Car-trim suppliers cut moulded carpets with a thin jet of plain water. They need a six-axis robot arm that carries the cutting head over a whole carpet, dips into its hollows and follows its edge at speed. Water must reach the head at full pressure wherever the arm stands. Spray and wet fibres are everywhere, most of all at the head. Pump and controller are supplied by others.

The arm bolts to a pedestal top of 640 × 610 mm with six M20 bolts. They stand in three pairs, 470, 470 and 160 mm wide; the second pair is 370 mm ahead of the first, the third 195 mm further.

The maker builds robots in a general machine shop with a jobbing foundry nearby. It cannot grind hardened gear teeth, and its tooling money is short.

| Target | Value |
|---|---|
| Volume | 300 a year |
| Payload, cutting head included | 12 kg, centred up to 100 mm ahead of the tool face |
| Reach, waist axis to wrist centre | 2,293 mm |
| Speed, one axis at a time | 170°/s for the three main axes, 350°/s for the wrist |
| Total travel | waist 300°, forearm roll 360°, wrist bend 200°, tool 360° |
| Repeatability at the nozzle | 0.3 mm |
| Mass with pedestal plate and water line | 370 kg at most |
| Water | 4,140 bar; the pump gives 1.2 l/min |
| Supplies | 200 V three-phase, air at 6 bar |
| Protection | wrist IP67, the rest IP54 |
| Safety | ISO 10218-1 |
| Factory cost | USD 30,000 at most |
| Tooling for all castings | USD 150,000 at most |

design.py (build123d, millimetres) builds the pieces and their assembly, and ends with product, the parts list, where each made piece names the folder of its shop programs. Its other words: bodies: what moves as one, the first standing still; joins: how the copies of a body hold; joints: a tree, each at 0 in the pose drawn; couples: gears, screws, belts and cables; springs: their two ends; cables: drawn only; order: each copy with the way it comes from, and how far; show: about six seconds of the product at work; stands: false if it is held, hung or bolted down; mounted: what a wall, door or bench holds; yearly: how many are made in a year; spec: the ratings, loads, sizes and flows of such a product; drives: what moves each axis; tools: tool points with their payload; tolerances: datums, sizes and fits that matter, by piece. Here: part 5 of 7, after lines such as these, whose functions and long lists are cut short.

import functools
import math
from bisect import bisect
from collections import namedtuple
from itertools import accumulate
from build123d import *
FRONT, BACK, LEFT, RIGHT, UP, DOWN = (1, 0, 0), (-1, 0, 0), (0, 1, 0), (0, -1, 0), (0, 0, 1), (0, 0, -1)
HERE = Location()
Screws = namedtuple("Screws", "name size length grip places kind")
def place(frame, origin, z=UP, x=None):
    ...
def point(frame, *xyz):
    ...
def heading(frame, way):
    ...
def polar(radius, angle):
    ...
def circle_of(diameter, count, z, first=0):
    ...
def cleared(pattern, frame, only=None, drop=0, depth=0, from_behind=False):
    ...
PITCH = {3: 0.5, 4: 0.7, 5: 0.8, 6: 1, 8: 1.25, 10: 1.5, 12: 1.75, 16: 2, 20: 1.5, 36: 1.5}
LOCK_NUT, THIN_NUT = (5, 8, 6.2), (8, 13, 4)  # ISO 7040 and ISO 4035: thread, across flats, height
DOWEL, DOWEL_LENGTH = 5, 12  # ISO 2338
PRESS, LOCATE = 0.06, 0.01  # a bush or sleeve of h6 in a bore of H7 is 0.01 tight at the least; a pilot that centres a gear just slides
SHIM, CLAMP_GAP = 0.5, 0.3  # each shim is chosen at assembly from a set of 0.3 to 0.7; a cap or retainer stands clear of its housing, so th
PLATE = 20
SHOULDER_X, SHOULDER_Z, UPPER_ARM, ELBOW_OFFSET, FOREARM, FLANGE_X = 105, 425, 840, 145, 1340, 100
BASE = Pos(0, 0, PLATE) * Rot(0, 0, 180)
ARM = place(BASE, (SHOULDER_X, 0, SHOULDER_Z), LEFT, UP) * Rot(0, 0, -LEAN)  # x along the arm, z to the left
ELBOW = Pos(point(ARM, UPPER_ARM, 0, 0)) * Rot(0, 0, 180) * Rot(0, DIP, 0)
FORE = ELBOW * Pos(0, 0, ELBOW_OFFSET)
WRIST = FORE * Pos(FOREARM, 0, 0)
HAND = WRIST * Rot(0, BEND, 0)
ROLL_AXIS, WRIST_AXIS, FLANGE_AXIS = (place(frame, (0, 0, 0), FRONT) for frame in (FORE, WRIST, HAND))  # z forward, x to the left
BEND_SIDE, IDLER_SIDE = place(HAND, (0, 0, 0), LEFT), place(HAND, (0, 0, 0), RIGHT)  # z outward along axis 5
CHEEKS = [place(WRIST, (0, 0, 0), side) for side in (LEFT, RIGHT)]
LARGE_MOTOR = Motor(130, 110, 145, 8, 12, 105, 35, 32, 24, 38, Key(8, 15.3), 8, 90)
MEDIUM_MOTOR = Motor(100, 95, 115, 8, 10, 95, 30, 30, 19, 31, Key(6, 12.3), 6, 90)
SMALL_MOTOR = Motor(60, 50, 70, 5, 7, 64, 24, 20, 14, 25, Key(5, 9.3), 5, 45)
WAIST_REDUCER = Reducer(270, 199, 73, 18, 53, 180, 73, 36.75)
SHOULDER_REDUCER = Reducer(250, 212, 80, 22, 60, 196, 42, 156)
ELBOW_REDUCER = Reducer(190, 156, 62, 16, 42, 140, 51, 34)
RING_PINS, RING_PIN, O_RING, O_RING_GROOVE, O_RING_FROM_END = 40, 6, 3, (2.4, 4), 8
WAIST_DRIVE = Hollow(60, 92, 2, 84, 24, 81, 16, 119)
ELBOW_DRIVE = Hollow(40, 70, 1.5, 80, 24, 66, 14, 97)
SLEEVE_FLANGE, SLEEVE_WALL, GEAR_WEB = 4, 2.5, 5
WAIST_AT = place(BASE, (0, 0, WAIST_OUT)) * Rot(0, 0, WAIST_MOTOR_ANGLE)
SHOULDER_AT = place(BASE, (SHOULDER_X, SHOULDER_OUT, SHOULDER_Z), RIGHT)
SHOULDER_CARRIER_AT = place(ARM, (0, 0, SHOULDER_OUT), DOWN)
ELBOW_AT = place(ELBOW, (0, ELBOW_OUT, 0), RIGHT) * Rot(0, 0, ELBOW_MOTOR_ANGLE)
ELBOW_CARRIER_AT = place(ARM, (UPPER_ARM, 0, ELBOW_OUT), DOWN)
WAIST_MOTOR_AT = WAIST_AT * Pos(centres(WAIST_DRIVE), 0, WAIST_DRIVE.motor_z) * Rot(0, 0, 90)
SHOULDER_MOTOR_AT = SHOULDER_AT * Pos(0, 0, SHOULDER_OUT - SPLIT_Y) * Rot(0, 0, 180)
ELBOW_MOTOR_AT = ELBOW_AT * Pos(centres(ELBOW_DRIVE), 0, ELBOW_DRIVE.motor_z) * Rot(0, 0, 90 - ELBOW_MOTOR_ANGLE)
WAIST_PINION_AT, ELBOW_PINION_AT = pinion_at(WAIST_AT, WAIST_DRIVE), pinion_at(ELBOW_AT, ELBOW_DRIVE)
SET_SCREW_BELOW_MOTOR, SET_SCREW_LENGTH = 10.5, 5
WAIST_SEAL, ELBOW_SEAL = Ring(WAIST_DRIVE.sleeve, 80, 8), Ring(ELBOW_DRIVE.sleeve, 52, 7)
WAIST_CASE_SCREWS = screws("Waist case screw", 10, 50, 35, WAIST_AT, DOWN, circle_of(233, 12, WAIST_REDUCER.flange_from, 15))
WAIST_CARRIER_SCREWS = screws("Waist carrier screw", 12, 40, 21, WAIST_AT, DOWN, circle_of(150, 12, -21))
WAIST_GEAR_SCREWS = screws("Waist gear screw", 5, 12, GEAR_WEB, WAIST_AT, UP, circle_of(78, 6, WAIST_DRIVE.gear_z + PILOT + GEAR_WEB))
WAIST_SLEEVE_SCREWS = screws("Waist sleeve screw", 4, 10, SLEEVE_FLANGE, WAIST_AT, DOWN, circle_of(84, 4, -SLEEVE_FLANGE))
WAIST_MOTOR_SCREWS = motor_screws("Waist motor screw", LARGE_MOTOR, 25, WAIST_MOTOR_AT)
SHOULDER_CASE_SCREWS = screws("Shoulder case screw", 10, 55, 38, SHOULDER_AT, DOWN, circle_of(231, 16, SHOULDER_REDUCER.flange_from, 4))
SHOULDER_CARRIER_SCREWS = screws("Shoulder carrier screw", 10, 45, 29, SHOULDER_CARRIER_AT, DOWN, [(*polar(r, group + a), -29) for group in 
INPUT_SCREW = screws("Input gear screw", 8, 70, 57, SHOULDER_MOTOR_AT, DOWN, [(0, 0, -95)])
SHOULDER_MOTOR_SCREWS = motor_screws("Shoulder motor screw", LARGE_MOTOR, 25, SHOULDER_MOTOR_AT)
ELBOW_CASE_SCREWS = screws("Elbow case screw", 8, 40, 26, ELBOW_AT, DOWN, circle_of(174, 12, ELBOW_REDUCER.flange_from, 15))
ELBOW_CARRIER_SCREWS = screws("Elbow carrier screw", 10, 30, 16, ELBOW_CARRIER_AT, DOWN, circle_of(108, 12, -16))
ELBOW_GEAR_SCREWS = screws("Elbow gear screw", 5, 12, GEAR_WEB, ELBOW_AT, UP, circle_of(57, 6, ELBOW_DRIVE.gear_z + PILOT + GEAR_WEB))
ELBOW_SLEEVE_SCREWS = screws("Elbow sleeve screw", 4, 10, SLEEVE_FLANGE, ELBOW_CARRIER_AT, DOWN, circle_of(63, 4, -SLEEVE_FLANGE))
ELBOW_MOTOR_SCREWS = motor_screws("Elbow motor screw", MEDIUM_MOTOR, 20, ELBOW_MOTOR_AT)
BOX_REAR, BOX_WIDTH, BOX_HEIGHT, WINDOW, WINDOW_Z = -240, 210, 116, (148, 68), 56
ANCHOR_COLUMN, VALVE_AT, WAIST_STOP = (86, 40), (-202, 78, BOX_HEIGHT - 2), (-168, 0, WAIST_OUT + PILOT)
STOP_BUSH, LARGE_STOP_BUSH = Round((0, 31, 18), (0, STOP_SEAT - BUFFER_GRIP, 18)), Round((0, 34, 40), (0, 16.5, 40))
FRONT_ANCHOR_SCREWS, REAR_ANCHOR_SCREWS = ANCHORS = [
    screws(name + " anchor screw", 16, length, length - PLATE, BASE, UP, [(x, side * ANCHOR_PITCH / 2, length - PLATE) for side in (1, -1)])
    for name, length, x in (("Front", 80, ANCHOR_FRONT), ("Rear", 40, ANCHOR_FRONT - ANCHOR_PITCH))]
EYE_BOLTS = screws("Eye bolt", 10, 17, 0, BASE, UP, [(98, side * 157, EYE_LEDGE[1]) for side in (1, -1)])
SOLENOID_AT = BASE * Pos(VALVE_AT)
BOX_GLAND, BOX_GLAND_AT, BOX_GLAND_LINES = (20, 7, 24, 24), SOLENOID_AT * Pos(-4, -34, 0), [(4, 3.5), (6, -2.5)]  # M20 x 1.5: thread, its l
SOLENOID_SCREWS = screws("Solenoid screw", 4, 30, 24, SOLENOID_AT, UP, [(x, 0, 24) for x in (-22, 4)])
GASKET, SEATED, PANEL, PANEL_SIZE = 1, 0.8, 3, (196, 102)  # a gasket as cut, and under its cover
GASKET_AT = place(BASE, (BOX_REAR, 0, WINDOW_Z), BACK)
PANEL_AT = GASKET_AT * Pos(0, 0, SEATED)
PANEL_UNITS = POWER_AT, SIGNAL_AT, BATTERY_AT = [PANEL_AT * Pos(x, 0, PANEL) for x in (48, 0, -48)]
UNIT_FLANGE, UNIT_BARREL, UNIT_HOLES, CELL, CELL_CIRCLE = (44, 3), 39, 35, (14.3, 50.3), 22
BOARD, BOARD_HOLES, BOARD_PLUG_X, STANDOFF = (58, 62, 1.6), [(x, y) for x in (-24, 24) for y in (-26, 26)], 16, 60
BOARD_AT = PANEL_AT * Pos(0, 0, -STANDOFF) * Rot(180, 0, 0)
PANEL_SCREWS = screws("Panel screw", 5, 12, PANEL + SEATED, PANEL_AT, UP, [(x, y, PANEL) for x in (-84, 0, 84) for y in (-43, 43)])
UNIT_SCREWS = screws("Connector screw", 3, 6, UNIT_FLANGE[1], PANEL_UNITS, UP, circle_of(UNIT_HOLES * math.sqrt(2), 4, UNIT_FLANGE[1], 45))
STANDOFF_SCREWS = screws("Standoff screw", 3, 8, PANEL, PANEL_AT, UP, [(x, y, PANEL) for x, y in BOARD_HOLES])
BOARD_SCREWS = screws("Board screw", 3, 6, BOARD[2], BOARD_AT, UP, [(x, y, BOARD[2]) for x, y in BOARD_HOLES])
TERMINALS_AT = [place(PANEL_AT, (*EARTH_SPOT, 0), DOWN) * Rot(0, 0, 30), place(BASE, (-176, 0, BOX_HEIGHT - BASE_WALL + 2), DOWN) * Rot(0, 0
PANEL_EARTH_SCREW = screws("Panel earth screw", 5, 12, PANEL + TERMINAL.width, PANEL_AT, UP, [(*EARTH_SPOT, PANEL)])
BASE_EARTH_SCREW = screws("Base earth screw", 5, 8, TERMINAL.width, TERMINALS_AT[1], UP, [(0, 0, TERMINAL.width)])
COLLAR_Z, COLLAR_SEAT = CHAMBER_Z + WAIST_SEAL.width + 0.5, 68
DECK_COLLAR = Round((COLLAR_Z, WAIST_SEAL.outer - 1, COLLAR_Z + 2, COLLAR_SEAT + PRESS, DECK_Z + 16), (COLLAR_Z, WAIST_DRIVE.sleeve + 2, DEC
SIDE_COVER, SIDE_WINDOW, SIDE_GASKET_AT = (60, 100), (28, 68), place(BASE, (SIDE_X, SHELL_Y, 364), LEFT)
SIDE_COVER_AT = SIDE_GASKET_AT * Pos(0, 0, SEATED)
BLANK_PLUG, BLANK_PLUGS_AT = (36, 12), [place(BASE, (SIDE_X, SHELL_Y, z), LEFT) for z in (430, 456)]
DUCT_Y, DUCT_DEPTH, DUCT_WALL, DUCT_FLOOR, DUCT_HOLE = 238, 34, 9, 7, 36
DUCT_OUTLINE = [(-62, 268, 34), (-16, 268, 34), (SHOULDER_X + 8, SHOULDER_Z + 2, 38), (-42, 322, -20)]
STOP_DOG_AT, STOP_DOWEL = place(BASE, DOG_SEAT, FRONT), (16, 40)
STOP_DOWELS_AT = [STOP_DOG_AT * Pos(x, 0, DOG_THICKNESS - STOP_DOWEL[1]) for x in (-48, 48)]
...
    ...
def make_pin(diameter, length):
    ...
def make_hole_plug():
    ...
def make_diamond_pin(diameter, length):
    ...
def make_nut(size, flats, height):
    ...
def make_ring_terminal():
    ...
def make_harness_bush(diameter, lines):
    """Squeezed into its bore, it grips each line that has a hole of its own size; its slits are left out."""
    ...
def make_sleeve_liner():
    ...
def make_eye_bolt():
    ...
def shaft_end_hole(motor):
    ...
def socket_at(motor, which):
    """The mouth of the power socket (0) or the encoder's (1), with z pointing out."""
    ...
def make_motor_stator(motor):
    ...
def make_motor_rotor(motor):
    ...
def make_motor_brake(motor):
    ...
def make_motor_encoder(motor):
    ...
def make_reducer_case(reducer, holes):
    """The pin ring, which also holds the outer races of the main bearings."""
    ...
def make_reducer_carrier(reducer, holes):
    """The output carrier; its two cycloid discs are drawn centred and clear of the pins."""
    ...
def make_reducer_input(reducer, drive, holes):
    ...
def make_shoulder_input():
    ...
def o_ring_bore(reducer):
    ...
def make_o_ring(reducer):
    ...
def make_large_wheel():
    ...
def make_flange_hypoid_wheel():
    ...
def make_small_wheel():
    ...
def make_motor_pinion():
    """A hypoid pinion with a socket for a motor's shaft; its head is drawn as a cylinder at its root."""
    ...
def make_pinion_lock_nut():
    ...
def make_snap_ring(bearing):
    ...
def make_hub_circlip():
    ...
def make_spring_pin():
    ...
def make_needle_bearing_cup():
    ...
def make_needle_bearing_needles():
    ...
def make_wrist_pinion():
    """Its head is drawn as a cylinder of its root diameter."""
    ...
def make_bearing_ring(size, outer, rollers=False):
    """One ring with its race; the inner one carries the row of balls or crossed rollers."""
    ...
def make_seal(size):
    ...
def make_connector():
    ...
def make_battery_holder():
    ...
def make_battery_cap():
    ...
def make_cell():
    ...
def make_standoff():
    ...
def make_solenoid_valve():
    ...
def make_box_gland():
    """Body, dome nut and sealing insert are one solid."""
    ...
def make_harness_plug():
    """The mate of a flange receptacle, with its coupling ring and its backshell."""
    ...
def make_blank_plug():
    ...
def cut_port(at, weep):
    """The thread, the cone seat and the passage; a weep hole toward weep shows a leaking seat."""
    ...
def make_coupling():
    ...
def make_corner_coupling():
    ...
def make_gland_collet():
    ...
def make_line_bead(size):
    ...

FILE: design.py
def cut_nozzle_seat(tip_z, mouth_z):
    """The seat for a cone of the nozzle tube, from its mouth down to the bore."""
    slope = math.copysign(math.tan(math.radians(SEAT_CONE / 2)), mouth_z - tip_z)
    throat_z = tip_z - (NOZZLE_CONE_TIP - NOZZLE_BORE) / 2 / slope
    revolve(polygon([(0, throat_z), (NOZZLE_BORE / 2, throat_z), (NOZZLE_CONE_TIP / 2 + (mouth_z - tip_z) * slope, mouth_z), (0, mouth_z)], Plane.XZ), Axis.Z, mode=Mode.SUBTRACT)


def make_orifice():
    with BuildPart() as mount:
        revolve(half_section(ORIFICE), Axis.Z)
        cut_nozzle_seat(NOZZLE_END, ORIFICE.outside[0])
    return mount.part


def make_cutting_valve():
    with BuildPart() as valve:
        Box(*VALVE_BODY)
        rod(24, -55, 0)
        rod(19, 0, COUPLING[0] / 2, at=VALVE_FRAME.inverse() * VALVE_PORT)
        cut_port(VALVE_FRAME.inverse() * VALVE_PORT, RIGHT)
        rod(TUBE - 2 * TUBE_WALL, 0, VALVE_BODY[0] / 3, Mode.SUBTRACT, place(HERE, (0, 0, INLET_Z), FRONT))
        rod(NOZZLE_BORE, INLET_Z - 3, NOZZLE_SEAT, Mode.SUBTRACT)
        rod(NOZZLE_THREAD, NOZZLE_SEAT, VALVE_BODY[2], Mode.SUBTRACT)
        cut_nozzle_seat(NOZZLE_START, NOZZLE_SEAT)
        rod(WEEP, 0, VALVE_BODY[1], Mode.SUBTRACT, place(HERE, (0, 0, NOZZLE_SEAT + 1), RIGHT))
        machine(cleared(VALVE_SCREWS, VALVE_FRAME))
    return valve.part


def make_valve_actuator():
    with BuildPart() as actuator:
        rod(54, -98, -45)
        fillet(actuator.edges().filter_by(GeomType.CIRCLE), 3)
        rod(12, -108, -98)  # air fitting
        rod(24, -55, -45, Mode.SUBTRACT)
    return actuator.part


def nuts_on(pattern):
    return [place(at, (0, 0, -pattern.grip), DOWN) for at in pattern.places]


def fitted(pattern):
    screw = make_screw(pattern.kind, pattern.size, pattern.length)
    return [at * screw for at in pattern.places]


# ---------------------------------------------------------------- Places of the small parts


def facing(partner, at, turned_over):
    """A diamond pin's place, with its relief towards the round dowel of the same flange."""
    towards = (at.inverse() * partner).position
    return at * Rot(0, 0, math.degrees(math.atan2(towards.Y, towards.X))) * Pos(0, 0, DOWEL_LENGTH * turned_over) * Rot(180 * turned_over, 0, 0)


DOWELS_AT = [pair[0] for pair in (ROOT_DOWELS, NECK_DOWELS, FORK_DOWELS)]
DIAMOND_PINS_AT = [facing(*ROOT_DOWELS, False), facing(*NECK_DOWELS, True), facing(*FORK_DOWELS, False)]
LARGE_MOTORS_AT = [WAIST_MOTOR_AT, SHOULDER_MOTOR_AT]
WAIST_ROTOR_AT, ELBOW_ROTOR_AT = WAIST_PINION_AT * Pos(0, 0, WAIST_DRIVE.motor_z), ELBOW_PINION_AT * Pos(0, 0, ELBOW_DRIVE.motor_z)
STOP_BUSHES_AT = [p.places[0] * Pos(0, 0, -p.grip) for p in (SHOULDER_STOP_SCREW, ELBOW_STOP_SCREW)]
ROLL_BEARINGS_AT = [ROLL_AXIS * Pos(0, 0, ROLL_BACK + k * ROLL_BEARING.width) for k in (0, 1)]
BEND_BEARINGS_AT = [ROLL_AXIS * Pos(0, 0, BEND_BEARING_Z + k * BEND_BEARING.width) for k in (0, 1)]
TUBE_BEARINGS_AT = [ROLL_AXIS * Pos(0, 0, REAR_CAP.inside[-3]), ROLL_AXIS * Pos(0, 0, FRONT_HUB_BEARING_Z), WRIST_AXIS * Pos(0, 0, FORK_X)]
OUTER_BEARING_AT, FLANGE_BEARING_AT = WRIST_AXIS * Pos(0, 0, NECK_BEARING_X), FLANGE_AXIS * Pos(0, 0, FLANGE_BEARING_X)
CARTRIDGE_BEARINGS_AT = [at * Pos(0, 0, z) for at in WRIST_MOTORS_AT for z in CARTRIDGE_BEARINGS_Z]
SMALL_SHIMS_AT = [at * Pos(0, 0, PIVOT_Y) for at in PIVOT_SIDES] + [IDLER_SIDE * Pos(0, 0, PIVOT_BOSS - SHIM)]
PINION_BEARINGS_AT = [at * Pos(0, 0, z) for at in HOLDERS_AT for z in (0, HOLDER_LENGTH - PINION_BEARING.width)]
PIVOT_BEARINGS_AT = [at * Pos(0, 0, PIVOT_Y - PIVOT_BEARING.width) for at in PIVOT_SIDES] + [IDLER_SIDE * Pos(0, 0, BEVEL_BEARING_Y)]
PIPE_SEALS_AT = [ROLL_AXIS * Pos(0, 0, REAR_CAP.inside[4]), place(WRIST_AXIS, (0, 0, PIPE_SEAL_X + PIPE_SEAL.width), DOWN)]
GEAR_SET_SCREWS = Screws("Gear set screw", 4, SET_SCREW_LENGTH, 0, [
    place(at, (-shaft / 2 - SET_SCREW_LENGTH, 0, z), BACK) for at, shaft, z in (
        (WAIST_ROTOR_AT, LARGE_MOTOR.shaft, -SET_SCREW_BELOW_MOTOR), (ELBOW_ROTOR_AT, MEDIUM_MOTOR.shaft, -SET_SCREW_BELOW_MOTOR), *((at, PINION_TAIL, SPUR_SET_Z) for at in SPUR_GEARS_AT))], "ISO4026")
HOLDER_SET_SCREWS = Screws("Holder set screw", 5, 6, 0, [at * Pos(0, 0, 6) for at in HOLDER_LOCKS], "ISO4026")

if __name__ == "__main__":
    large_stator, large_rotor, large_brake, large_encoder = make_motor_stator(LARGE_MOTOR), make_motor_rotor(LARGE_MOTOR), make_motor_brake(LARGE_MOTOR), make_motor_encoder(LARGE_MOTOR)
    small_stator, small_rotor, small_brake, small_encoder = make_motor_stator(SMALL_MOTOR), make_motor_rotor(SMALL_MOTOR), make_motor_brake(SMALL_MOTOR), make_motor_encoder(SMALL_MOTOR)
    eye_bolt, arm_buffer, connector, cell, standoff, blank_plug = make_eye_bolt(), turned_piece(LARGE_STOP_BUSH), make_connector(), make_cell(), make_standoff(), make_blank_plug()
    spur_gear, pinion_holder, wrist_cover, dowel, diamond_pin = make_spur_gear(), make_pinion_holder(), make_wrist_cover(), make_pin(DOWEL, DOWEL_LENGTH), make_diamond_pin(DOWEL, DOWEL_LENGTH)
    coil_post, coil_guide, coil_hub, guard_ring, band_clamp, line_post = make_coil_post(), make_coil_guide(), make_coil_hub(), make_guard_ring(), make_band_clamp(), make_line_post()
    coupling, gland_collet, collar, bead, wrist_gasket, hole_plug = make_coupling(), make_gland_collet(), turned_piece(COLLAR), make_line_bead(BEAD), make_wrist_gasket(), make_hole_plug()
    ring_terminal, lock_nut, thin_nut = make_ring_terminal(), make_nut(*LOCK_NUT), make_nut(*THIN_NUT)
    trunnion, spring_pin, small_shim, large_shim, retainer, pipe_end = make_trunnion(), make_spring_pin(), make_small_shim(), make_large_shim(), make_bearing_retainer(), make_pipe_end()
    cartridge, pinion_lock_nut, needle_cup, needles = make_pinion_cartridge(), make_pinion_lock_nut(), make_needle_bearing_cup(), make_needle_bearing_needles()
    cross_pin, stop_dowel, harness_plug = make_pin(*CROSS_PIN), make_pin(*STOP_DOWEL), make_harness_plug()
    assembly = Compound(children=[
        BASE * Pos(0, 0, -PLATE) * make_mounting_plate(),  # Mounting plate-1
        BASE * make_base(),  # Base-1
        *fitted(FRONT_ANCHOR_SCREWS),  # Front anchor screw
        *fitted(REAR_ANCHOR_SCREWS),  # Rear anchor screw
        *[at * eye_bolt for at in EYE_BOLTS.places],  # Eye bolt
        BASE * Pos(WAIST_STOP) * make_waist_stop_pin(),  # Waist stop pin-1
        BASE * Pos(WAIST_STOP) * turned_piece(STOP_BUSH),  # Waist buffer-1
        *[at * arm_buffer for at in STOP_BUSHES_AT],  # Arm buffer
        SOLENOID_AT * make_solenoid_valve(),  # Solenoid valve-1
        *fitted(SOLENOID_SCREWS),  # Solenoid screw
        BOX_GLAND_AT * make_box_gland(),  # Box gland-1
        GASKET_AT * make_panel_gasket(),  # Panel gasket-1
        PANEL_AT * make_connector_panel(),  # Connector panel-1
        *fitted(PANEL_SCREWS),  # Panel screw
        POWER_AT * connector,  # Power connector-1
        SIGNAL_AT * connector,  # Signal connector-1
        BATTERY_AT * make_battery_holder(),  # Battery holder-1
        *[BATTERY_AT * Pos(spot) * cell for spot in circle_of(CELL_CIRCLE, 4, 12 - CELL[1])],  # Backup cell
        BATTERY_AT * make_battery_cap(),  # Battery cap-1
        *fitted(UNIT_SCREWS),  # Connector screw
        *[PANEL_AT * Pos(*spot) * standoff for spot in BOARD_HOLES],  # Standoff
        *fitted(STANDOFF_SCREWS),  # Standoff screw
        BOARD_AT * make_backup_board(),  # Backup board-1
        *fitted(BOARD_SCREWS),  # Board screw
        *[at * ring_terminal for at in TERMINALS_AT],  # Earth terminal
        *fitted(PANEL_EARTH_SCREW),  # Panel earth screw
        *fitted(BASE_EARTH_SCREW),  # Base earth screw
        WAIST_BUSH_AT * make_harness_bush(DECK_COLLAR.inside[1] + BUSH_SQUEEZE, WAIST_LINES),  # Waist harness bush-1
        TURRET_BUSH_AT * make_harness_bush(DUCT_HOLE, TRUNK_LINES),  # Turret harness bush-1
        ELBOW_BUSH_AT * make_harness_bush(ELBOW_DRIVE.sleeve - 2 * SLEEVE_WALL, LOOSE_BUNDLE),  # Elbow harness bush-1
        WAIST_AT * make_reducer_case(WAIST_REDUCER, cleared(WAIST_CASE_SCREWS, WAIST_AT)),  # Waist reducer case-1
        WAIST_AT * make_reducer_carrier(WAIST_REDUCER, WAIST_CARRIER_HOLES),  # Waist reducer carrier-1
        WAIST_AT * make_reducer_input(WAIST_REDUCER, WAIST_DRIVE, WAIST_INPUT_HOLES),  # Waist reducer input-1
        WAIST_AT * Pos(0, 0, WAIST_REDUCER.length - O_RING_FROM_END) * make_o_ring(WAIST_REDUCER),  # Waist O-ring-1
        *fitted(WAIST_CASE_SCREWS),  # Waist case screw
        *fitted(WAIST_CARRIER_SCREWS),  # Waist carrier screw
        WAIST_AT * make_waist_gear(),  # Waist gear-1
        *fitted(WAIST_GEAR_SCREWS),  # Waist gear screw
        WAIST_AT * make_waist_sleeve(),  # Waist sleeve-1
        *fitted(WAIST_SLEEVE_SCREWS),  # Waist sleeve screw
        BASE * make_deck_collar(),  # Deck collar-1
        place(BASE, (0, 0, COLLAR_Z), DOWN) * make_seal(WAIST_SEAL),  # Waist seal-1
        WAIST_PINION_AT * make_waist_pinion(),  # Waist pinion-1
        *fitted(GEAR_SET_SCREWS),  # Gear set screw
        *[at * large_stator for at in LARGE_MOTORS_AT],  # Main motor stator
        *[at * large_rotor for at in (WAIST_ROTOR_AT, SHOULDER_MOTOR_AT)],  # Main motor rotor
        *[at * large_brake for at in LARGE_MOTORS_AT],  # Main motor brake
        *[at * large_encoder for at in LARGE_MOTORS_AT],  # Main motor encoder
        *fitted(WAIST_MOTOR_SCREWS),  # Waist motor screw
        BASE * make_turret(),  # Turret-1
        *fitted(WAIST_PLUGS),  # Waist grease plug
        *fitted(SHOULDER_DRAIN),  # Shoulder drain plug
        STOP_DOG_AT * make_stop_dog(),  # Stop dog-1
        *[at * stop_dowel for at in STOP_DOWELS_AT],  # Stop dowel
        *fitted(STOP_DOG_SCREWS),  # Stop dog screw
        BASE * make_turret_hood(),  # Turret hood-1
        *fitted(TURRET_HOOD_SCREWS),  # Turret hood screw
        SIDE_GASKET_AT * make_side_gasket(),  # Side gasket-1
        SIDE_COVER_AT * make_side_cover(),  # Side cover-1
        *fitted(SIDE_COVER_SCREWS),  # Side cover screw
        *[at * blank_plug for at in BLANK_PLUGS_AT],  # Blank plug
        BASE * make_cable_duct(),  # Cable duct-1
        *fitted(DUCT_SCREWS),  # Duct screw
        ARM * make_shoulder_sleeve(),  # Shoulder sleeve-1
        ARM * make_sleeve_liner(),  # Sleeve liner-1
        DUCT_GASKET_AT * make_duct_gasket(),  # Duct gasket-1
        DUCT_COVER_AT * make_duct_cover(),  # Duct cover-1
        *fitted(DUCT_COVER_SCREWS),  # Duct cover screw
        *fitted(SHOULDER_MOTOR_SCREWS),  # Shoulder motor screw
        SHOULDER_AT * make_reducer_case(SHOULDER_REDUCER, cleared(SHOULDER_CASE_SCREWS, SHOULDER_AT)),  # Shoulder reducer case-1
        SHOULDER_CARRIER_AT * make_reducer_carrier(SHOULDER_REDUCER, SHOULDER_CARRIER_HOLES),  # Shoulder reducer carrier-1
        SHOULDER_MOTOR_AT * make_shoulder_input(),  # Shoulder reducer input-1
        SHOULDER_AT * Pos(0, 0, SHOULDER_REDUCER.length - O_RING_FROM_END) * make_o_ring(SHOULDER_REDUCER),  # Shoulder O-ring-1

        *fitted(INPUT_SCREW),  # Input gear screw
        *fitted(SHOULDER_CASE_SCREWS),  # Shoulder case screw
        *fitted(SHOULDER_CARRIER_SCREWS),  # Shoulder carrier screw
        *fitted(SHOULDER_STOP_SCREW),  # Shoulder stop screw
        ARM * make_upper_arm(),  # Upper arm-1
        *fitted(SHOULDER_PLUGS),  # Shoulder grease plug
        *[at * hole_plug for at in HOLE_PLUGS_AT],  # Hole plug
        ARM * Pos(0, 0, SEAL_BOSS[1] - SHOULDER_SEAL.width - 1) * make_seal(SHOULDER_SEAL),  # Shoulder seal-1
        ARM * make_shoulder_bush(),  # Shoulder bush-1
        ARM * Pos(0, 0, CHANNEL[1]) * make_harness_trough(),  # Harness trough-1
        ARM_GASKET_AT * make_arm_gasket(),  # Arm gasket-1
        ELBOW_GASKET_AT * make_elbow_gasket(),  # Elbow gasket-1
        ARM_COVER_AT * make_arm_cover(),  # Arm cover-1
        *fitted(ARM_COVER_SCREWS),  # Arm cover screw
        ELBOW_COVER_AT * make_elbow_cover(),  # Elbow cover-1
        *fitted(ELBOW_COVER_SCREWS),  # Elbow cover screw
        COVER_PLUG_AT * turned_piece(COVER_PLUG),  # Elbow cover plug-1
        ELBOW_AT * make_reducer_case(ELBOW_REDUCER, cleared(ELBOW_CASE_SCREWS, ELBOW_AT)),  # Elbow reducer case-1
        ELBOW_CARRIER_AT * make_reducer_carrier(ELBOW_REDUCER, ELBOW_CARRIER_HOLES),  # Elbow reducer carrier-1
        ELBOW_AT * make_reducer_input(ELBOW_REDUCER, ELBOW_DRIVE, ELBOW_INPUT_HOLES),  # Elbow reducer input-1
        ELBOW_AT * Pos(0, 0, ELBOW_REDUCER.length - O_RING_FROM_END) * make_o_ring(ELBOW_REDUCER),  # Elbow O-ring-1
        *fitted(ELBOW_CASE_SCREWS),  # Elbow case screw
        *fitted(ELBOW_CARRIER_SCREWS),  # Elbow carrier screw
        ELBOW_AT * make_elbow_gear(),  # Elbow gear-1
        *fitted(ELBOW_GEAR_SCREWS),  # Elbow gear screw
        ELBOW_CARRIER_AT * make_elbow_sleeve(),  # Elbow sleeve-1
        *fitted(ELBOW_SLEEVE_SCREWS),  # Elbow sleeve screw
        place(ELBOW, (0, ELBOW_CHAMBER_Y - ELBOW_SEAL.width - 0.5, 0), LEFT) * make_seal(ELBOW_SEAL),  # Elbow seal-1
        ELBOW_PINION_AT * make_elbow_pinion(),  # Elbow pinion-1
        ELBOW_MOTOR_AT * make_motor_stator(MEDIUM_MOTOR),  # Elbow motor stator-1
        ELBOW_ROTOR_AT * make_motor_rotor(MEDIUM_MOTOR),  # Elbow motor rotor-1
        ELBOW_MOTOR_AT * make_motor_brake(MEDIUM_MOTOR),  # Elbow motor brake-1
        ELBOW_MOTOR_AT * make_motor_encoder(MEDIUM_MOTOR),  # Elbow motor encoder-1
        *fitted(ELBOW_MOTOR_SCREWS),  # Elbow motor screw
        ELBOW * make_elbow_housing(),  # Elbow housing-1
        *fitted(ELBOW_STOP_SCREW),  # Elbow stop screw
        *fitted(GEAR_CASE_PLUG),  # Gear case grease plug
        *fitted(ELBOW_PLUGS),  # Elbow grease plug
        JUNCTION_AT * make_harness_junction(),  # Harness junction-1
        TRUNK_ENDS_AT[0] * connector,  # Power connector-2
        TRUNK_ENDS_AT[1] * connector,  # Signal connector-2
        *fitted(TRUNK_CONNECTOR_SCREWS),  # Trunk connector screw
        TRUNK_ENDS_AT[0] * harness_plug,  # Power plug-1
        TRUNK_ENDS_AT[1] * harness_plug,  # Signal plug-1
        *fitted(JUNCTION_SCREWS),  # Junction screw
        HOOD_GASKET_AT * make_hood_gasket(),  # Hood gasket-1
        ELBOW * make_elbow_hood(),  # Elbow hood-1
        *fitted(ELBOW_HOOD_SCREWS),  # Elbow hood screw
        *[at * small_stator for at in WRIST_MOTORS_AT],  # Wrist motor stator
        *[at * small_rotor for at in WRIST_MOTORS_AT],  # Wrist motor rotor
        *[at * small_brake for at in WRIST_MOTORS_AT],  # Wrist motor brake
        *[at * small_encoder for at in WRIST_MOTORS_AT],  # Wrist motor encoder
        *fitted(WRIST_MOTOR_SCREWS),  # Wrist motor screw
        WRIST_MOTORS_AT[0] * make_motor_pinion(),  # Roll hypoid pinion-1
        WHEELS_AT[0] * make_large_wheel(),  # Roll hypoid wheel-1
        WRIST_MOTORS_AT[1] * make_motor_pinion(),  # Tube hypoid pinion-1
        WHEELS_AT[1] * make_large_wheel(),  # Tube hypoid wheel-1
        WRIST_MOTORS_AT[2] * make_motor_pinion(),  # Flange hypoid pinion-1
        WHEELS_AT[2] * make_flange_hypoid_wheel(),  # Flange hypoid wheel-1
        *[at * large_shim for at in WHEELS_AT],  # Large shim
        *[at * cartridge for at in WRIST_MOTORS_AT],  # Pinion cartridge
        *[at * make_bearing_ring(CARTRIDGE_BEARING, True) for at in CARTRIDGE_BEARINGS_AT],  # Cartridge bearing outer ring
        *[at * make_bearing_ring(CARTRIDGE_BEARING, False) for at in CARTRIDGE_BEARINGS_AT],  # Cartridge bearing inner ring
        *[at * Pos(0, 0, LOCK_NUT_Z) * pinion_lock_nut for at in WRIST_MOTORS_AT],  # Pinion lock nut
        *fitted(ROLL_WHEEL_SCREWS),  # Roll wheel screw
        ROLL_AXIS * make_roll_spindle(),  # Roll spindle-1
        ROLL_BEARINGS_AT[1] * Pos(0, 0, ROLL_BEARING.width) * make_preload_shim(),  # Preload shim-1
        place(ROLL_AXIS, (0, 0, HUB_SEAL_Z + HUB_SEAL.width), DOWN) * make_seal(HUB_SEAL),  # Hub seal-1
        *[at * make_bearing_ring(ROLL_BEARING, True) for at in ROLL_BEARINGS_AT],  # Roll bearing outer ring
        *[at * make_bearing_ring(ROLL_BEARING, False) for at in ROLL_BEARINGS_AT],  # Roll bearing inner ring
        ROLL_AXIS * make_roll_cap(),  # Roll cap-1
        place(ROLL_AXIS, (0, 0, ROLL_CAP.inside[2] + ROLL_SEAL.width), DOWN) * make_seal(ROLL_SEAL),  # Roll seal-1
        *fitted(ROLL_CAP_SCREWS),  # Roll cap screw
        ROLL_AXIS * Rot(0, 0, PINION_ANGLES[0]) * make_bend_hub(),  # Bend hub-1
        *fitted(BEND_HUB_SCREWS),  # Bend hub screw
        *[at * make_bearing_ring(BEND_BEARING, True) for at in BEND_BEARINGS_AT],  # Bend bearing outer ring
        *[at * make_bearing_ring(BEND_BEARING, False) for at in BEND_BEARINGS_AT],  # Bend bearing inner ring
        ROLL_AXIS * Pos(0, 0, HUB_NUT_Z) * make_snap_ring(BEND_BEARING),  # Spindle snap ring-1
        ROLL_AXIS * Pos(0, 0, HUB_NUT_Z) * make_hub_nut(),  # Hub nut-1
        ROLL_AXIS * Pos(0, 0, HUB_CIRCLIP_Z) * make_hub_circlip(),  # Hub circlip-1
        ROLL_AXIS * Rot(0, 0, PINION_ANGLES[1]) * make_flange_hub(),  # Flange hub-1
        *fitted(FLANGE_HUB_SCREWS),  # Flange hub screw
        *[at * make_bearing_ring(INNER_BEARING, True) for at in TUBE_BEARINGS_AT],  # Hub bearing outer ring
        *[at * make_bearing_ring(INNER_BEARING, False) for at in TUBE_BEARINGS_AT],  # Hub bearing inner ring
        *[at * make_seal(PIPE_SEAL) for at in PIPE_SEALS_AT],  # Pipe seal
        PIPE_ENDS_AT[0] * Pos(0, 0, PIPE_END.inside[2]) * make_guide_pipe(),  # Guide pipe-1
        *[at * pipe_end for at in PIPE_ENDS_AT],  # Pipe end
        ROLL_AXIS * make_pipe_bush(),  # Pipe bush-1
        TUBE_BEARINGS_AT[0] * Pos(0, 0, INNER_BEARING.width) * make_snap_ring(INNER_BEARING),  # Hub snap ring-1
        ROLL_AXIS * make_rear_cap(),  # Rear cap-1
        *fitted(REAR_CAP_SCREWS),  # Rear cap screw
        *fitted(GEAR_CASE_DRAIN),  # Gear case drain plug
        *[at * dowel for at in DOWELS_AT],  # Dowel
        *[at * diamond_pin for at in DIAMOND_PINS_AT],  # Diamond pin
        FORE * make_forearm(),  # Forearm-1
        *fitted(ROOT_SCREWS),  # Forearm root screw
        BEND_MESH * Pos(0, 0, sum(OUTER_SPAN) / 2) * make_outer_drive_tube(),  # Outer drive tube-1
        FLANGE_MESH * Pos(0, 0, sum(INNER_SPAN) / 2) * make_inner_drive_tube(),  # Inner drive tube-1
        WRIST * make_wrist_neck(),  # Wrist neck-1
        *fitted(NECK_SCREWS),  # Wrist neck screw
        *fitted(NECK_PLUGS),  # Neck grease plug
        OUTER_BEARING_AT * make_bearing_ring(OUTER_BEARING, True),  # Neck bearing outer ring-1
        OUTER_BEARING_AT * make_bearing_ring(OUTER_BEARING, False),  # Neck bearing inner ring-1
        OUTER_BEARING_AT * Pos(0, 0, OUTER_BEARING.width) * make_snap_ring(OUTER_BEARING),  # Neck snap ring-1
        BEND_MESH * make_outer_tube_gear(),  # Outer tube gear-1
        FLANGE_MESH * make_inner_tube_gear(),  # Inner tube gear-1
        WRIST_AXIS * Pos(0, 0, FLANGE_GEAR_TEETH.z0 - THRUST_WASHER.width) * make_thrust_washer(),  # Thrust washer-1
        WRIST_AXIS * Pos(0, 0, TUBE_SEAL_X) * make_seal(TUBE_SEAL._replace(outer=TUBE_SEAL.outer + PRESS)),  # Tube seal-1
        WRIST * make_wrist_fork(),  # Wrist fork-1
        *fitted(FORK_SCREWS),  # Wrist fork screw
        *fitted(FORK_PLUGS),  # Fork grease plug
        *[at * Pos(0, 0, NEEDLE_Z) * needle_cup for at in HOLDERS_AT],  # Needle bearing cup
        *[at * Pos(0, 0, NEEDLE_Z) * needles for at in HOLDERS_AT],  # Needle bearing needles
        *[at * spur_gear for at in SPUR_GEARS_AT],  # Spur gear
        *[place(at, (0, 0, -SPUR_LENGTH), DOWN) * thin_nut for at in HOLDERS_AT],  # Pinion nut
        *[at * pinion_holder for at in HOLDERS_AT],  # Pinion holder
        *fitted(HOLDER_SET_SCREWS),  # Holder set screw
        *[at * make_bearing_ring(PINION_BEARING, True) for at in PINION_BEARINGS_AT],  # Pinion bearing outer ring
        *[at * make_bearing_ring(PINION_BEARING, False) for at in PINION_BEARINGS_AT],  # Pinion bearing inner ring
        HOLDERS_AT[0] * make_wrist_pinion(),  # Bend hypoid pinion-1
        BEND_SIDE * Pos(0, 0, PIVOT_Y) * make_small_wheel(),  # Bend hypoid wheel-1
        *fitted(BEND_WHEEL_SCREWS),  # Bend wheel screw
        HOLDERS_AT[1] * make_wrist_pinion(),  # Idler hypoid pinion-1
        IDLER_SIDE * Pos(0, 0, PIVOT_Y) * make_small_wheel(),  # Idler hypoid wheel-1
        *fitted(IDLER_WHEEL_SCREWS),  # Idler wheel screw
        *[at * make_bearing_ring(PIVOT_BEARING, True) for at in PIVOT_BEARINGS_AT],  # Pivot bearing outer ring
        *[at * make_bearing_ring(PIVOT_BEARING, False) for at in PIVOT_BEARINGS_AT],  # Pivot bearing inner ring
        *fitted(RETAINER_SCREWS),  # Bearing retainer screw
        *[at * Pos(0, 0, FORK_GAP + 0.5) * make_seal(PIVOT_SEAL) for at in PIVOT_SIDES],  # Pivot seal
        *[at * Pos(0, 0, PIVOT_Y) * retainer for at in CHEEKS],  # Bearing retainer
        *[at * small_shim for at in SMALL_SHIMS_AT],  # Small shim
        *[at * spring_pin for at in BEND_PINS + IDLER_PINS],  # Spring pin
        *[at * wrist_gasket for at in WRIST_GASKETS_AT],  # Wrist gasket
        *[at * wrist_cover for at in WRIST_COVERS_AT],  # Wrist cover
        *fitted(WRIST_COVER_SCREWS),  # Wrist cover screw
        *fitted(COVER_TAIL_SCREWS),  # Cover tail screw
        HAND * make_tilting_housing(),  # Tilting housing-1
        *fitted(HAND_PLUGS),  # Hand grease plug
        *[at * trunnion for at in PIVOT_SIDES],  # Trunnion
        place(IDLER_SIDE, (0, 0, BEVEL_SEAL_Y + BEVEL_SEAL.width), DOWN) * make_seal(BEVEL_SEAL),  # Bevel seal-1
        IDLER_SIDE * make_bevel_pinion(),  # Bevel pinion-1
        FLANGE_AXIS * make_bevel_ring(),  # Bevel ring-1
        FLANGE_AXIS * make_tool_flange(),  # Tool flange-1
        *[at * cross_pin for at in CROSS_PINS_AT],  # Cross pin
        FLANGE_BEARING_AT * make_bearing_ring(FLANGE_BEARING, True, True),  # Flange bearing outer ring-1
        FLANGE_BEARING_AT * make_bearing_ring(FLANGE_BEARING, False, True),  # Flange bearing inner ring-1
        FLANGE_AXIS * Pos(0, 0, HOUSING_REAR + 1) * make_seal(TAIL_SEAL),  # Tail seal-1
        FLANGE_AXIS * make_nose_cap(),  # Nose cap-1
        place(FLANGE_AXIS, (0, 0, NOSE_CAP.inside[2] + FLANGE_SEAL.width), DOWN) * make_seal(FLANGE_SEAL),  # Flange seal-1
        *fitted(NOSE_SCREWS),  # Nose cap screw
        TOOL_DOWEL_AT * make_diamond_pin(*TOOL_DOWEL),  # Tool dowel-1
        FLANGE_AXIS * make_head_adapter(),  # Head adapter-1
        *fitted(ADAPTER_SCREWS),  # Adapter screw
        HAND * make_head_stem(),  # Head stem-1
        *fitted(STEM_SCREWS),  # Stem screw
        VALVE_FRAME * make_cutting_valve(),  # Cutting valve-1
        VALVE_FRAME * make_valve_actuator(),  # Valve actuator-1
        *fitted(VALVE_SCREWS),  # Valve screw
        VALVE_FRAME * make_nozzle_tube(),  # Nozzle tube-1
        VALVE_FRAME * make_orifice(),  # Orifice-1
        VALVE_FRAME * make_nozzle_nut(),  # Nozzle nut-1
        *[at * coil_post for at in POSTS_AT],  # Coil post
        *fitted(POST_SCREWS),  # Post screw
        *[at * coil_guide for at in GUIDES_AT],  # Coil guide
        *fitted(GUIDE_SCREWS),  # Guide screw
        *[at * lock_nut for at in nuts_on(GUIDE_SCREWS) + nuts_on(PANEL_EARTH_SCREW)],  # Lock nut
        SPLICE_BRACKET_AT * make_splice_bracket(),  # Splice bracket-1
        *fitted(SPLICE_BRACKET_SCREWS),  # Splice bracket screw
        SHOULDER_BRACKET_AT * make_shoulder_bracket(),  # Shoulder bracket-1
        *fitted(SHOULDER_BRACKET_SCREWS),  # Shoulder bracket screw
        ELBOW_BRACKET_AT * make_elbow_bracket(),  # Elbow bracket-1
        *fitted(ELBOW_BRACKET_SCREWS),  # Elbow bracket screw
        *[at * coil_hub for at in COIL_HUBS_AT],  # Coil hub
        *[at * Pos(0, 0, HUB_LENGTH) * guard_ring for at in COIL_HUBS_AT],  # Guard ring
        *fitted(SHOULDER_RING_SCREWS),  # Shoulder ring screw

        *fitted(ELBOW_RING_SCREWS),  # Elbow ring screw
        *[at * band_clamp for at in BANDS_AT],  # Band clamp
        *fitted(BAND_SCREWS),  # Band screw
        *[FORE * Pos(x, 0, PAD_Z) * line_post for x in LINE_POSTS],  # Line post
        GUARD_AT * make_wrist_guard(),  # Wrist guard-1
        *fitted(GUARD_SCREWS),  # Wrist guard screw
        *[at * coupling for k, at in enumerate(COUPLINGS, 1) if k != CORNER],  # Coupling
        COUPLINGS[CORNER - 1] * make_corner_coupling(),  # Corner coupling-1
        *[at * gland_collet for at in PORTS],  # Gland collet
        *[at * collar for at in PORTS[1:]],  # Tube collar
        *[at * bead for at in BEADS_AT],  # Line bead
        LINE_RING_AT * make_line_bead(LINE_RING),  # Line ring-1
        *fitted(INLET_SCREWS),  # Inlet coupling screw
        *fitted(TURRET_COUPLING_SCREWS),  # Turret coupling screw
        *fitted(ARM_COUPLING_SCREWS),  # Arm coupling screw
        *fitted(ELBOW_COUPLING_SCREWS),  # Elbow coupling screw
        *fitted(LINE_SCREWS),  # Line post screw
        *fitted(BAND_LINE_SCREWS),  # Band post screw
        *fitted(SPLICE_SCREWS),  # Splice coupling screw
        *fitted(HAND_COUPLING_SCREWS),  # Wrist coupling screw
        POST_SHOE_AT * make_post_shoe(),  # Post shoe-1
        *fitted(SHOE_SCREWS),  # Post shoe screw
        *fitted(ARM_POST_SCREW),  # Arm post screw
        ARM_POST_AT * make_arm_post(),  # Arm post-1
        FEED_COIL.at * make_feed_coil(),  # Feed coil-1
        WAIST_COIL.at * make_waist_coil(),  # Waist coil-1
        TURRET_LINE.at * make_turret_line(),  # Turret line-1
        SHOULDER_COIL.at * make_shoulder_coil(),  # Shoulder coil-1
        ELBOW_COIL.at * make_elbow_coil(),  # Elbow coil-1
        ROLL_COIL.at * make_roll_coil(),  # Roll coil-1
        REAR_LINE.at * make_rear_line(),  # Rear line-1
        FRONT_LINE.at * make_front_line(),  # Front line-1
        BEND_COIL.at * make_bend_coil(),  # Bend coil-1
        FLANGE_COIL.at * make_flange_coil(),  # Flange coil-1
    ])

# ---------------------------------------------------------------- Product


def xyz(vector):
    return [round(v, 6) for v in Vector(vector)]


def copies(*items):
    """Copies' names from a piece's name (its first copy), a name with numbers, or a pattern of screws."""
    names = []
    for item in items:
        name, *numbers = (item.name, *range(1, len(item.places) + 1)) if isinstance(item, Screws) else (item, 1) if isinstance(item, str) else item
        names += [name if name[0] == "@" else f"{name}-{k}" for k in numbers]
    return names


def made(material, finish, *names, **more):
    return {name: {"folder": name.lower().replace(" ", "_"), "material": material, "finish": finish, **more} for name in names}


def bought(name, finish, material, grams, **more):
    return {"bought": name, "finish": finish, "material": material, "grams": grams, **more}


def thread(male, d, pitch, z0, z1):
    return {"male": male, "d": d, "pitch": pitch, "from": [0, 0, z0], "to": [0, 0, z1]}


def threads(holes):
    return [{"male": False, "d": h.size, "pitch": PITCH[h.size], "from": xyz(h.at), "to": xyz(h.at - Vector(h.way) * h.depth)} for h in holes]


def tongues(blank, tube):
    """Both faces of the two tongues that enter a drive tube's slots."""
    k = blank.inside.index(tube - 2 * DRIVE_WALL)
    z = (blank.inside[k - 1] + blank.inside[k + 1]) / 2
    return [{"at": [u * (tube - DRIVE_WALL) / 2, v * TONGUE / 2, z], "place": FLANK_BAND} for u in (1, -1) for v in (1, -1)]


def tube_ends_held(diameter, span):
    """A drive tube's two journals. Of its slots only the width matters, and both flanks are cut from one zero."""
    (r, _), *_, (_, end) = ground_end(diameter, span)
    return held_close([{"at": [0, 0, w * (end - SOCKET + MOUTH / 2)], "d": 2 * r, "size": "h6"} for w in (1, -1)])


def banded(shape, **bands):
    """A turned shape's fits, by band and nominal diameter: h outside, H in the bore. The band lies on the size as drawn."""
    return [{"at": [0, 0, (z0 + z1) / 2], "d": d, "size": band} for band, sizes in bands.items() for side in [shape.inside if band[0] == "H" else shape.outside]
            for z0, d, z1 in zip(side[::2], side[1::2], side[2::2]) if any(abs(d - size) < 0.25 for size in sizes)]


def bored(cuts, zone=0, way=UP, *names):
    """Bearing seats are H6; pilots, seal seats and pin holes are H7. Those that are named and entered from this way lie in a zone."""
    return [{"at": xyz(Vector(cut.at) - Vector(cut.way) * (2 if cut.kind == "ream" else cut.depth - 1)), "d": cut.size, "size": "H6" if cut.name.endswith("bearing") else "H7",
             **({"position": zone} if cut.name in names and Vector(cut.way) == Vector(way) else {})} for cut in cuts if cut.kind in ("seat", "step", "ream")]


def faces_held(band, *spots):
    return [{"at": list(spot), "place": band} for spot in spots]


def shoulders(*steps):
    """The faces of a turned piece, (diameter, z), that place a hypoid wheel along its axis."""
    return faces_held(SHOULDER_BAND, *[(d / 2, 0, z) for d, z in steps])


def held_close(*features, datums=()):
    return {"general": "ISO 2768-mK", "features": [band for bands in features for band in bands], **({"datums": [list(spot) for spot in datums]} if datums else {})}


def motor_parts(prefix, motor, name, grams):
    parts = (("stator", "black paint", "steel"), ("rotor", "steel", "steel"), ("brake", "black paint", "steel"), ("encoder", "#c0281e plastic", "PBT-GF30"))
    return {f"{prefix} motor {part}": bought(name, finish, material, g, threads=threads(shaft_end_hole(motor)) * (part == "rotor")) for (part, finish, material), g in zip(parts, grams)}


def reducer_parts(prefix, reducer, name, grams, carrier_holes, input_holes):
    parts = (("case", "blackened steel", []), ("carrier", "steel", carrier_holes), ("input", "steel", input_holes))
    return {**{f"{prefix} reducer {part}": bought(name, finish, "steel", g, threads=threads(holes)) for (part, finish, holes), g in zip(parts, grams)},
            f"{prefix} O-ring": {"bought": f"ORING {o_ring_bore(reducer)}x{O_RING}"}}


def bearing_parts(prefix, size, kind, grams):
    return {f"{prefix} bearing {ring} ring": bought(f"{kind} {size.bore} x {size.outer} x {size.width}", "steel", "bearing steel 100Cr6", grams / 2) for ring in ("outer", "inner")}


def housed(prefix, *numbers):
    return [(f"{prefix} motor {part}", *numbers) for part in ("stator", "brake", "encoder")]


def rings(prefix, k=1):
    return [(f"{prefix} bearing {ring} ring", k) for ring in ("outer", "inner")]


def coupling_copy(k):
    return "Corner coupling" if k == CORNER else ("Coupling", k - (k > CORNER))


def fittings(*numbers):
    ports = [2 * k - end for k in numbers for end in (1, 0)]
    return [*map(coupling_copy, numbers), ("Gland collet", *ports), ("Tube collar", *[k - 1 for k in ports])]


def thread_along(at, male, d, pitch, z0, z1):
    return {**thread(male, d, pitch, z0, z1), "from": xyz(point(at, 0, 0, z0)), "to": xyz(point(at, 0, 0, z1))}


def port_thread(at):
    return thread_along(at, False, GLAND_THREAD, GLAND_PITCH, COUPLING[0] / 2, PORT_FLOOR)


def hinge(name, on, moves, at, limits=None):
    return {"name": name, "type": "hinge", "on": on, "moves": moves, "at": xyz(at.position), "axis": xyz(heading(at, UP)), **({"range": limits} if limits else {})}


def shaft(name, on, at):
    return hinge(name, on, name, at)


def geared(follows, drive, ratio, *between, **more):
    return {"follows": follows, "drive": drive, "ratio": ratio, "between": copies(*between), **more}


def servo(joint, prefix, k, rated, peak, speed, **more):
    return {"joint": joint, "by": copies((f"{prefix} motor stator", k), (f"{prefix} motor rotor", k)), "rated": rated, "peak": peak, "speed": speed, "brake": True, **more}


def coil(name, tube, inlet, outlet, way=1):
    ends = [[inlet, xyz(point(tube.at, *tube.before[0][0]))], [outlet, xyz(point(tube.at, *tube.after[-1][0]))]][::way]
    return {"copy": f"{name} coil-1", "from": ends[0], "to": ends[1]}


def put(items, frame=HERE, *moves):
    """A step of assembly; moves are (way, distance) in the frame, from the piece's place outward."""
    step = {"put": copies(*items if isinstance(items, list) else [items])}
    if len(moves) == 1:
        return {**step, "from": xyz(heading(frame, moves[0][0])), "travel": moves[0][1]}
    return {**step, "path": [xyz(heading(frame, way) * distance) for way, distance in moves]} if moves else step


def drive(pattern, *numbers):
    """One step for each way that the pattern's screws come from."""
    ways = {}
    for k in numbers or range(1, len(pattern.places) + 1):
        ways.setdefault(tuple(xyz(heading(pattern.places[k - 1], UP))), []).append(k)
    return [put((pattern.name, *ks), HERE, (way, pattern.length + 3)) for way, ks in ways.items()]


def swing_in(pattern, axis):
    """Screws under an overhang come in from the side, one by one."""
    outward = [heading(axis, Vector(p.X, p.Y).normalized()) for p in ((axis.inverse() * at).position for at in pattern.places)]
    return [put((pattern.name, k + 1), HERE, (heading(at, UP), pattern.length + 5), (way, 150)) for k, (at, way) in enumerate(zip(pattern.places, outward))]


def steps(*items):
    return [step for item in items for step in (drive(item) if isinstance(item, Screws) else item if isinstance(item, list) else [item])]


def group(name, frame, move, *items):
    return [{"group": name, "steps": steps(*items)}, put("@" + name, frame, move)]


def reducer_steps(prefix, at, *more, parts=("case", "carrier", "input")):
    return group(prefix.lower() + " reducer", at, (DOWN, 200), put([f"{prefix} reducer {part}" for part in parts]), put(prefix + " O-ring", at, (UP, 60)), *more)


def motor_steps(name, prefix, k, at, pinion, *more):
    return group(name, at, (UP, 300), put([*housed(prefix, k), (f"{prefix} motor rotor", k)]), put(pinion, at, (DOWN, 50)), *more)


def bearing_first(name, pinion, bearing, at, head):
    """The bearing behind a pinion's head is pressed on while the head stands on the anvil; a sleeve on its outer ring then presses both into their housing."""
    return group(name + " pinion", at, (head, 80), put(pinion), put(bearing, at, (-Vector(head), 80)))


def pinion_steps(name, k):
    at = HOLDERS_AT[k - 1]
    return [put([("Needle bearing cup", k), ("Needle bearing needles", k)], at, (DOWN, 140)), *group(
        name.lower() + " cartridge", at, (DOWN, 180), put(("Pinion holder", k)), bearing_first(name.lower(), name + " hypoid pinion", rings("Pinion", 2 * k), at, UP),
        put(rings("Pinion", 2 * k - 1), at, (DOWN, 50)), put(("Spur gear", k), at, (DOWN, 40)), put(("Pinion nut", k), at, (DOWN, 15)), drive(GEAR_SET_SCREWS, k + 2))]


def wrist_motor_steps(name, k, pinion):
    at = WRIST_MOTORS_AT[k - 1]
    return [*group(name + " motor cartridge", at, (UP, 200), put(("Pinion cartridge", k)), bearing_first(name + " motor", pinion, rings("Cartridge", 2 * k - 1), at, DOWN),
                   put(rings("Cartridge", 2 * k), at, (UP, 40)), put(("Pinion lock nut", k), at, (UP, 20))),
            put([*housed("Wrist", k), ("Wrist motor rotor", k)], at, (UP, 200)), *drive(WRIST_MOTOR_SCREWS, *range(4 * k - 3, 4 * k + 1))]


def pivot_steps(name, k, pattern, *shims):
    at = PIVOT_SIDES[k - 1]
    return [*[put(("Small shim", n), at, (UP, 60)) for n in shims], *group(name.lower() + " trunnion", at, (UP, 60), put(("Trunnion", k)), put(rings("Pivot", k), at, (UP, 50))),
            put(("Bearing retainer", k), at, (UP, 40)), *drive(RETAINER_SCREWS, *range(4 * k - 3, 4 * k + 1)), put(("Small shim", k), at, (UP, 40)),
            put(name + " hypoid wheel", at, (UP, 40)), *drive(pattern), put(("Spring pin", 2 * k - 1, 2 * k), at, (UP, 60))]


def coupling_steps(k, pattern, *numbers):
    return [put(coupling_copy(k), COUPLINGS[k - 1], (RIGHT if k == CORNER else FRONT, PORT_DEPTH + 2), (UP, 80)), *drive(pattern, *numbers)]


def tube_step(name, frame, way, distance, *first):
    """A tube takes its beads, and a gland and then a collar at each end, before its first end goes into its port."""
    _, ports, beads = TUBES[name]
    parts = [put(name), *[{**put(bead), "along": name + "-1"} for bead in (*first, *[("Line bead", k) for k in beads])],
             *[put(part, PORTS[k - 1], (DOWN, GLAND[-1])) for k in ports for part in (("Gland collet", k), ("Tube collar", k - 1))]]
    return [{"group": name.lower(), "steps": parts}, put("@" + name.lower(), HERE, (heading(PORTS[ports[0] - 1], UP), PORT_DEPTH + 2), (heading(frame, way), distance))]


def cable(d, finish, *stretches):
    """Stretches are (body, frame, points); the cable passes each point in the mean direction of the chords beside it."""
    spots = [(body, point(frame, *p)) for body, frame, points in stretches for p in points]
    chords = [b - a for (_, a), (_, b) in zip(spots, spots[1:])]
    ways = [(u + v).normalized() for u, v in zip(chords[:1] + chords, chords + chords[-1:])]
    return {"d": d, "finish": finish, "through": [[body, xyz(p), xyz(way)] for (body, p), way in zip(spots, ways)]}


def plugged(body, at, motor, which):
    return body, at * socket_at(motor, which), [(0, 0, 8), (0, 0, 0)]


def up_the_waist(x, y):
    """Round the loop in the base, up the sleeve and through the bush."""
    loop = [(-80, 66 + x, 46 + y), (12 + 0.3 * x, 84 + x, 40 + y), (56 + x, 48, 46 + y), (24 + 0.8 * x + 0.4 * y, 8 - 0.5 * x + 0.7 * y, 84 + 0.3 * x + 0.6 * y), (x + 2, y, 135)]
    return [("base", BASE, loop), ("turret", BASE, [(x, y, WAIST_BUSH_Z + z) for z in (-12, 0, BUSH_LENGTH)])]


def from_panel(which, y, z):
    """From the back of the power connector (0), or of the signal connector (1) and round the board."""
    back = BOX_REAR - SEATED - PANEL + 18
    return "base", BASE, [(back, y, z), (back + 6, y + 1, z), (-196, 32 + y / 2, z - 6), (-160, 46 + y, z - 14)] if which else [(back, 48 + y, z), (-170, 48 + y, z + 4)]


def through_gland(which, way):
    """The solenoid's lead (0) or the hose (1), up (1) or down (-1) through the roof of the base's box."""
    _, length, _, height = BOX_GLAND
    return "base", BOX_GLAND_AT, [(BOX_GLAND_LINES[which][1], 0, z) for z in (-length - 5, -length, height, height + 6)[::way]]


def trunk(k):
    """The run from the waist to the elbow's hood, k mm beside the bundle's middle."""
    x, z, _ = DUCT_OUTLINE[0]
    run, quarter = CHANNEL[1] + TROUGH_WALL + POWER_LINE[0] / 2 + 1, [polar(HARNESS_BEND, 22.5 * j) for j in range(5)]
    return [*up_the_waist(k, 12), ("turret", BASE, [(k, 12, 296), (k - 12, 27 + k / 2, 321), (k / 2 - 42, 56 + k / 2, 318), (x + 0.8 * k, 92, 288), *[(x + k, y, z) for y in (140, 170, 188, 210)],
                                                   (x + 0.8 * k + 3, 241, z + 3 - 0.6 * k), (x + 28 + 0.4 * k, 261, z + 9 - 0.9 * k), (x + 66 + 0.8 * k, DUCT_RUN_Y, z + 33 - 0.6 * k)]),
            ("turret", DUCT_END_AT, [(HARNESS_BEND - u, -k, DUCT_RUN_Y - HARNESS_BEND + v) for u, v in [(-20, HARNESS_BEND), *quarter[::-1]]]),
            ("upper arm", ARM, [*[(HARNESS_BEND - u, k, run + HARNESS_BEND - v) for u, v in quarter[2:]], (66, k, run), (TROUGH_X[1], k, run), *[(along, k + aside, 181) for along, aside in ARM_SLACK],
                                (770, k, 168), (820, k, 155), (837, k, 128), (UPPER_ARM, k, 108), (UPPER_ARM, k, 89)]),
            ("elbow", ELBOW, [(0, 60, -k), (0, 36, -k), (0, 18, -k)])]


def to_junction(which):
    return "elbow", TRUNK_ENDS_AT[which], [(0, 0, -24), (0, 0, -18)]


def motor_lead(spot, at, motor, which, *by_way_of):
    """From a spot on the back of the junction's power plug (0) or signal plug (1) to a motor; by_way_of are points in the elbow."""
    return cable(4 if which else ELBOW_LEAD if motor is MEDIUM_MOTOR else WRIST_LEAD, LEAD_COLOURS[which], ("elbow", TRUNK_ENDS_AT[which], [(*spot, PLUG_BACK), (*spot, PLUG_BACK + 8)]),
                 ("elbow", ELBOW, by_way_of), plugged("elbow", at, motor, which))


def spiral(first, last):
    """Quarter turns of the air hose that hangs beside the cutting head."""
    return [(10 + 5 * k, -72 + polar(17, 90 * k)[0], 92 + 0.9 * k + polar(17, 90 * k)[1]) for k in range(first, last)]


YELLOW, GREY, LEAD_COLOURS = "#f2c80f paint", "#8c9096 paint", ("black rubber", "#2f6b3a rubber")
SEALS = {"Waist": WAIST_SEAL, "Shoulder": SHOULDER_SEAL, "Elbow": ELBOW_SEAL, "Roll": ROLL_SEAL, "Hub": HUB_SEAL, "Tube": TUBE_SEAL, "Pipe": PIPE_SEAL, "Pivot": PIVOT_SEAL, "Bevel": BEVEL_SEAL, "Tail": TAIL_SEAL, "Flange": FLANGE_SEAL}
ABOVE_CENTRE, BELOW_CENTRE = "left-hand, with a right-hand pinion above centre", "right-hand, with a left-hand pinion below centre"
HYPOID_SETS = {"Roll": (ROLL_RATIO, LARGE_HYPOID, ABOVE_CENTRE, 195, 490), "Tube": (TUBE_RATIO, LARGE_HYPOID, ABOVE_CENTRE, 195, 490), "Flange": (TUBE_RATIO, LARGE_HYPOID, BELOW_CENTRE, 195, 490),
               "Bend": (BEND_RATIO, SMALL_HYPOID, ABOVE_CENTRE, 195, 295), "Idler": (IDLER_RATIO, SMALL_HYPOID, ABOVE_CENTRE, 195, 295)}
MOTOR_PINIONS = {"roll": "Roll hypoid pinion", "bend": "Tube hypoid pinion", "flange": "Flange hypoid pinion"}
COILS = {"Waist": (WAIST_COIL, "base", "turret"), "Shoulder": (SHOULDER_COIL, "turret", "upper arm", -1), "Elbow": (ELBOW_COIL, "upper arm", "elbow"),
         "Roll": (ROLL_COIL, "elbow", "forearm"), "Bend": (BEND_COIL, "forearm", "hand"), "Flange": (FLANGE_COIL, "hand", "tool", -1)}
TUBES = {"Feed coil": (FEED_COIL, (2, 19), ()), "Waist coil": (WAIST_COIL, (20, 3), ()), "Turret line": (TURRET_LINE, (4, 5), (1,)), "Shoulder coil": (SHOULDER_COIL, (6, 7), (7,)),
         "Elbow coil": (ELBOW_COIL, (8, 9), (2,)), "Roll coil": (ROLL_COIL, (10, 11), ()), "Rear line": (REAR_LINE, (12, 13), (3, 4)), "Front line": (FRONT_LINE, (14, 15), (5,)),
         "Bend coil": (BEND_COIL, (16, 17), (6,)), "Flange coil": (FLANGE_COIL, (18, 21), ())}  # each with the numbers of its ports and beads
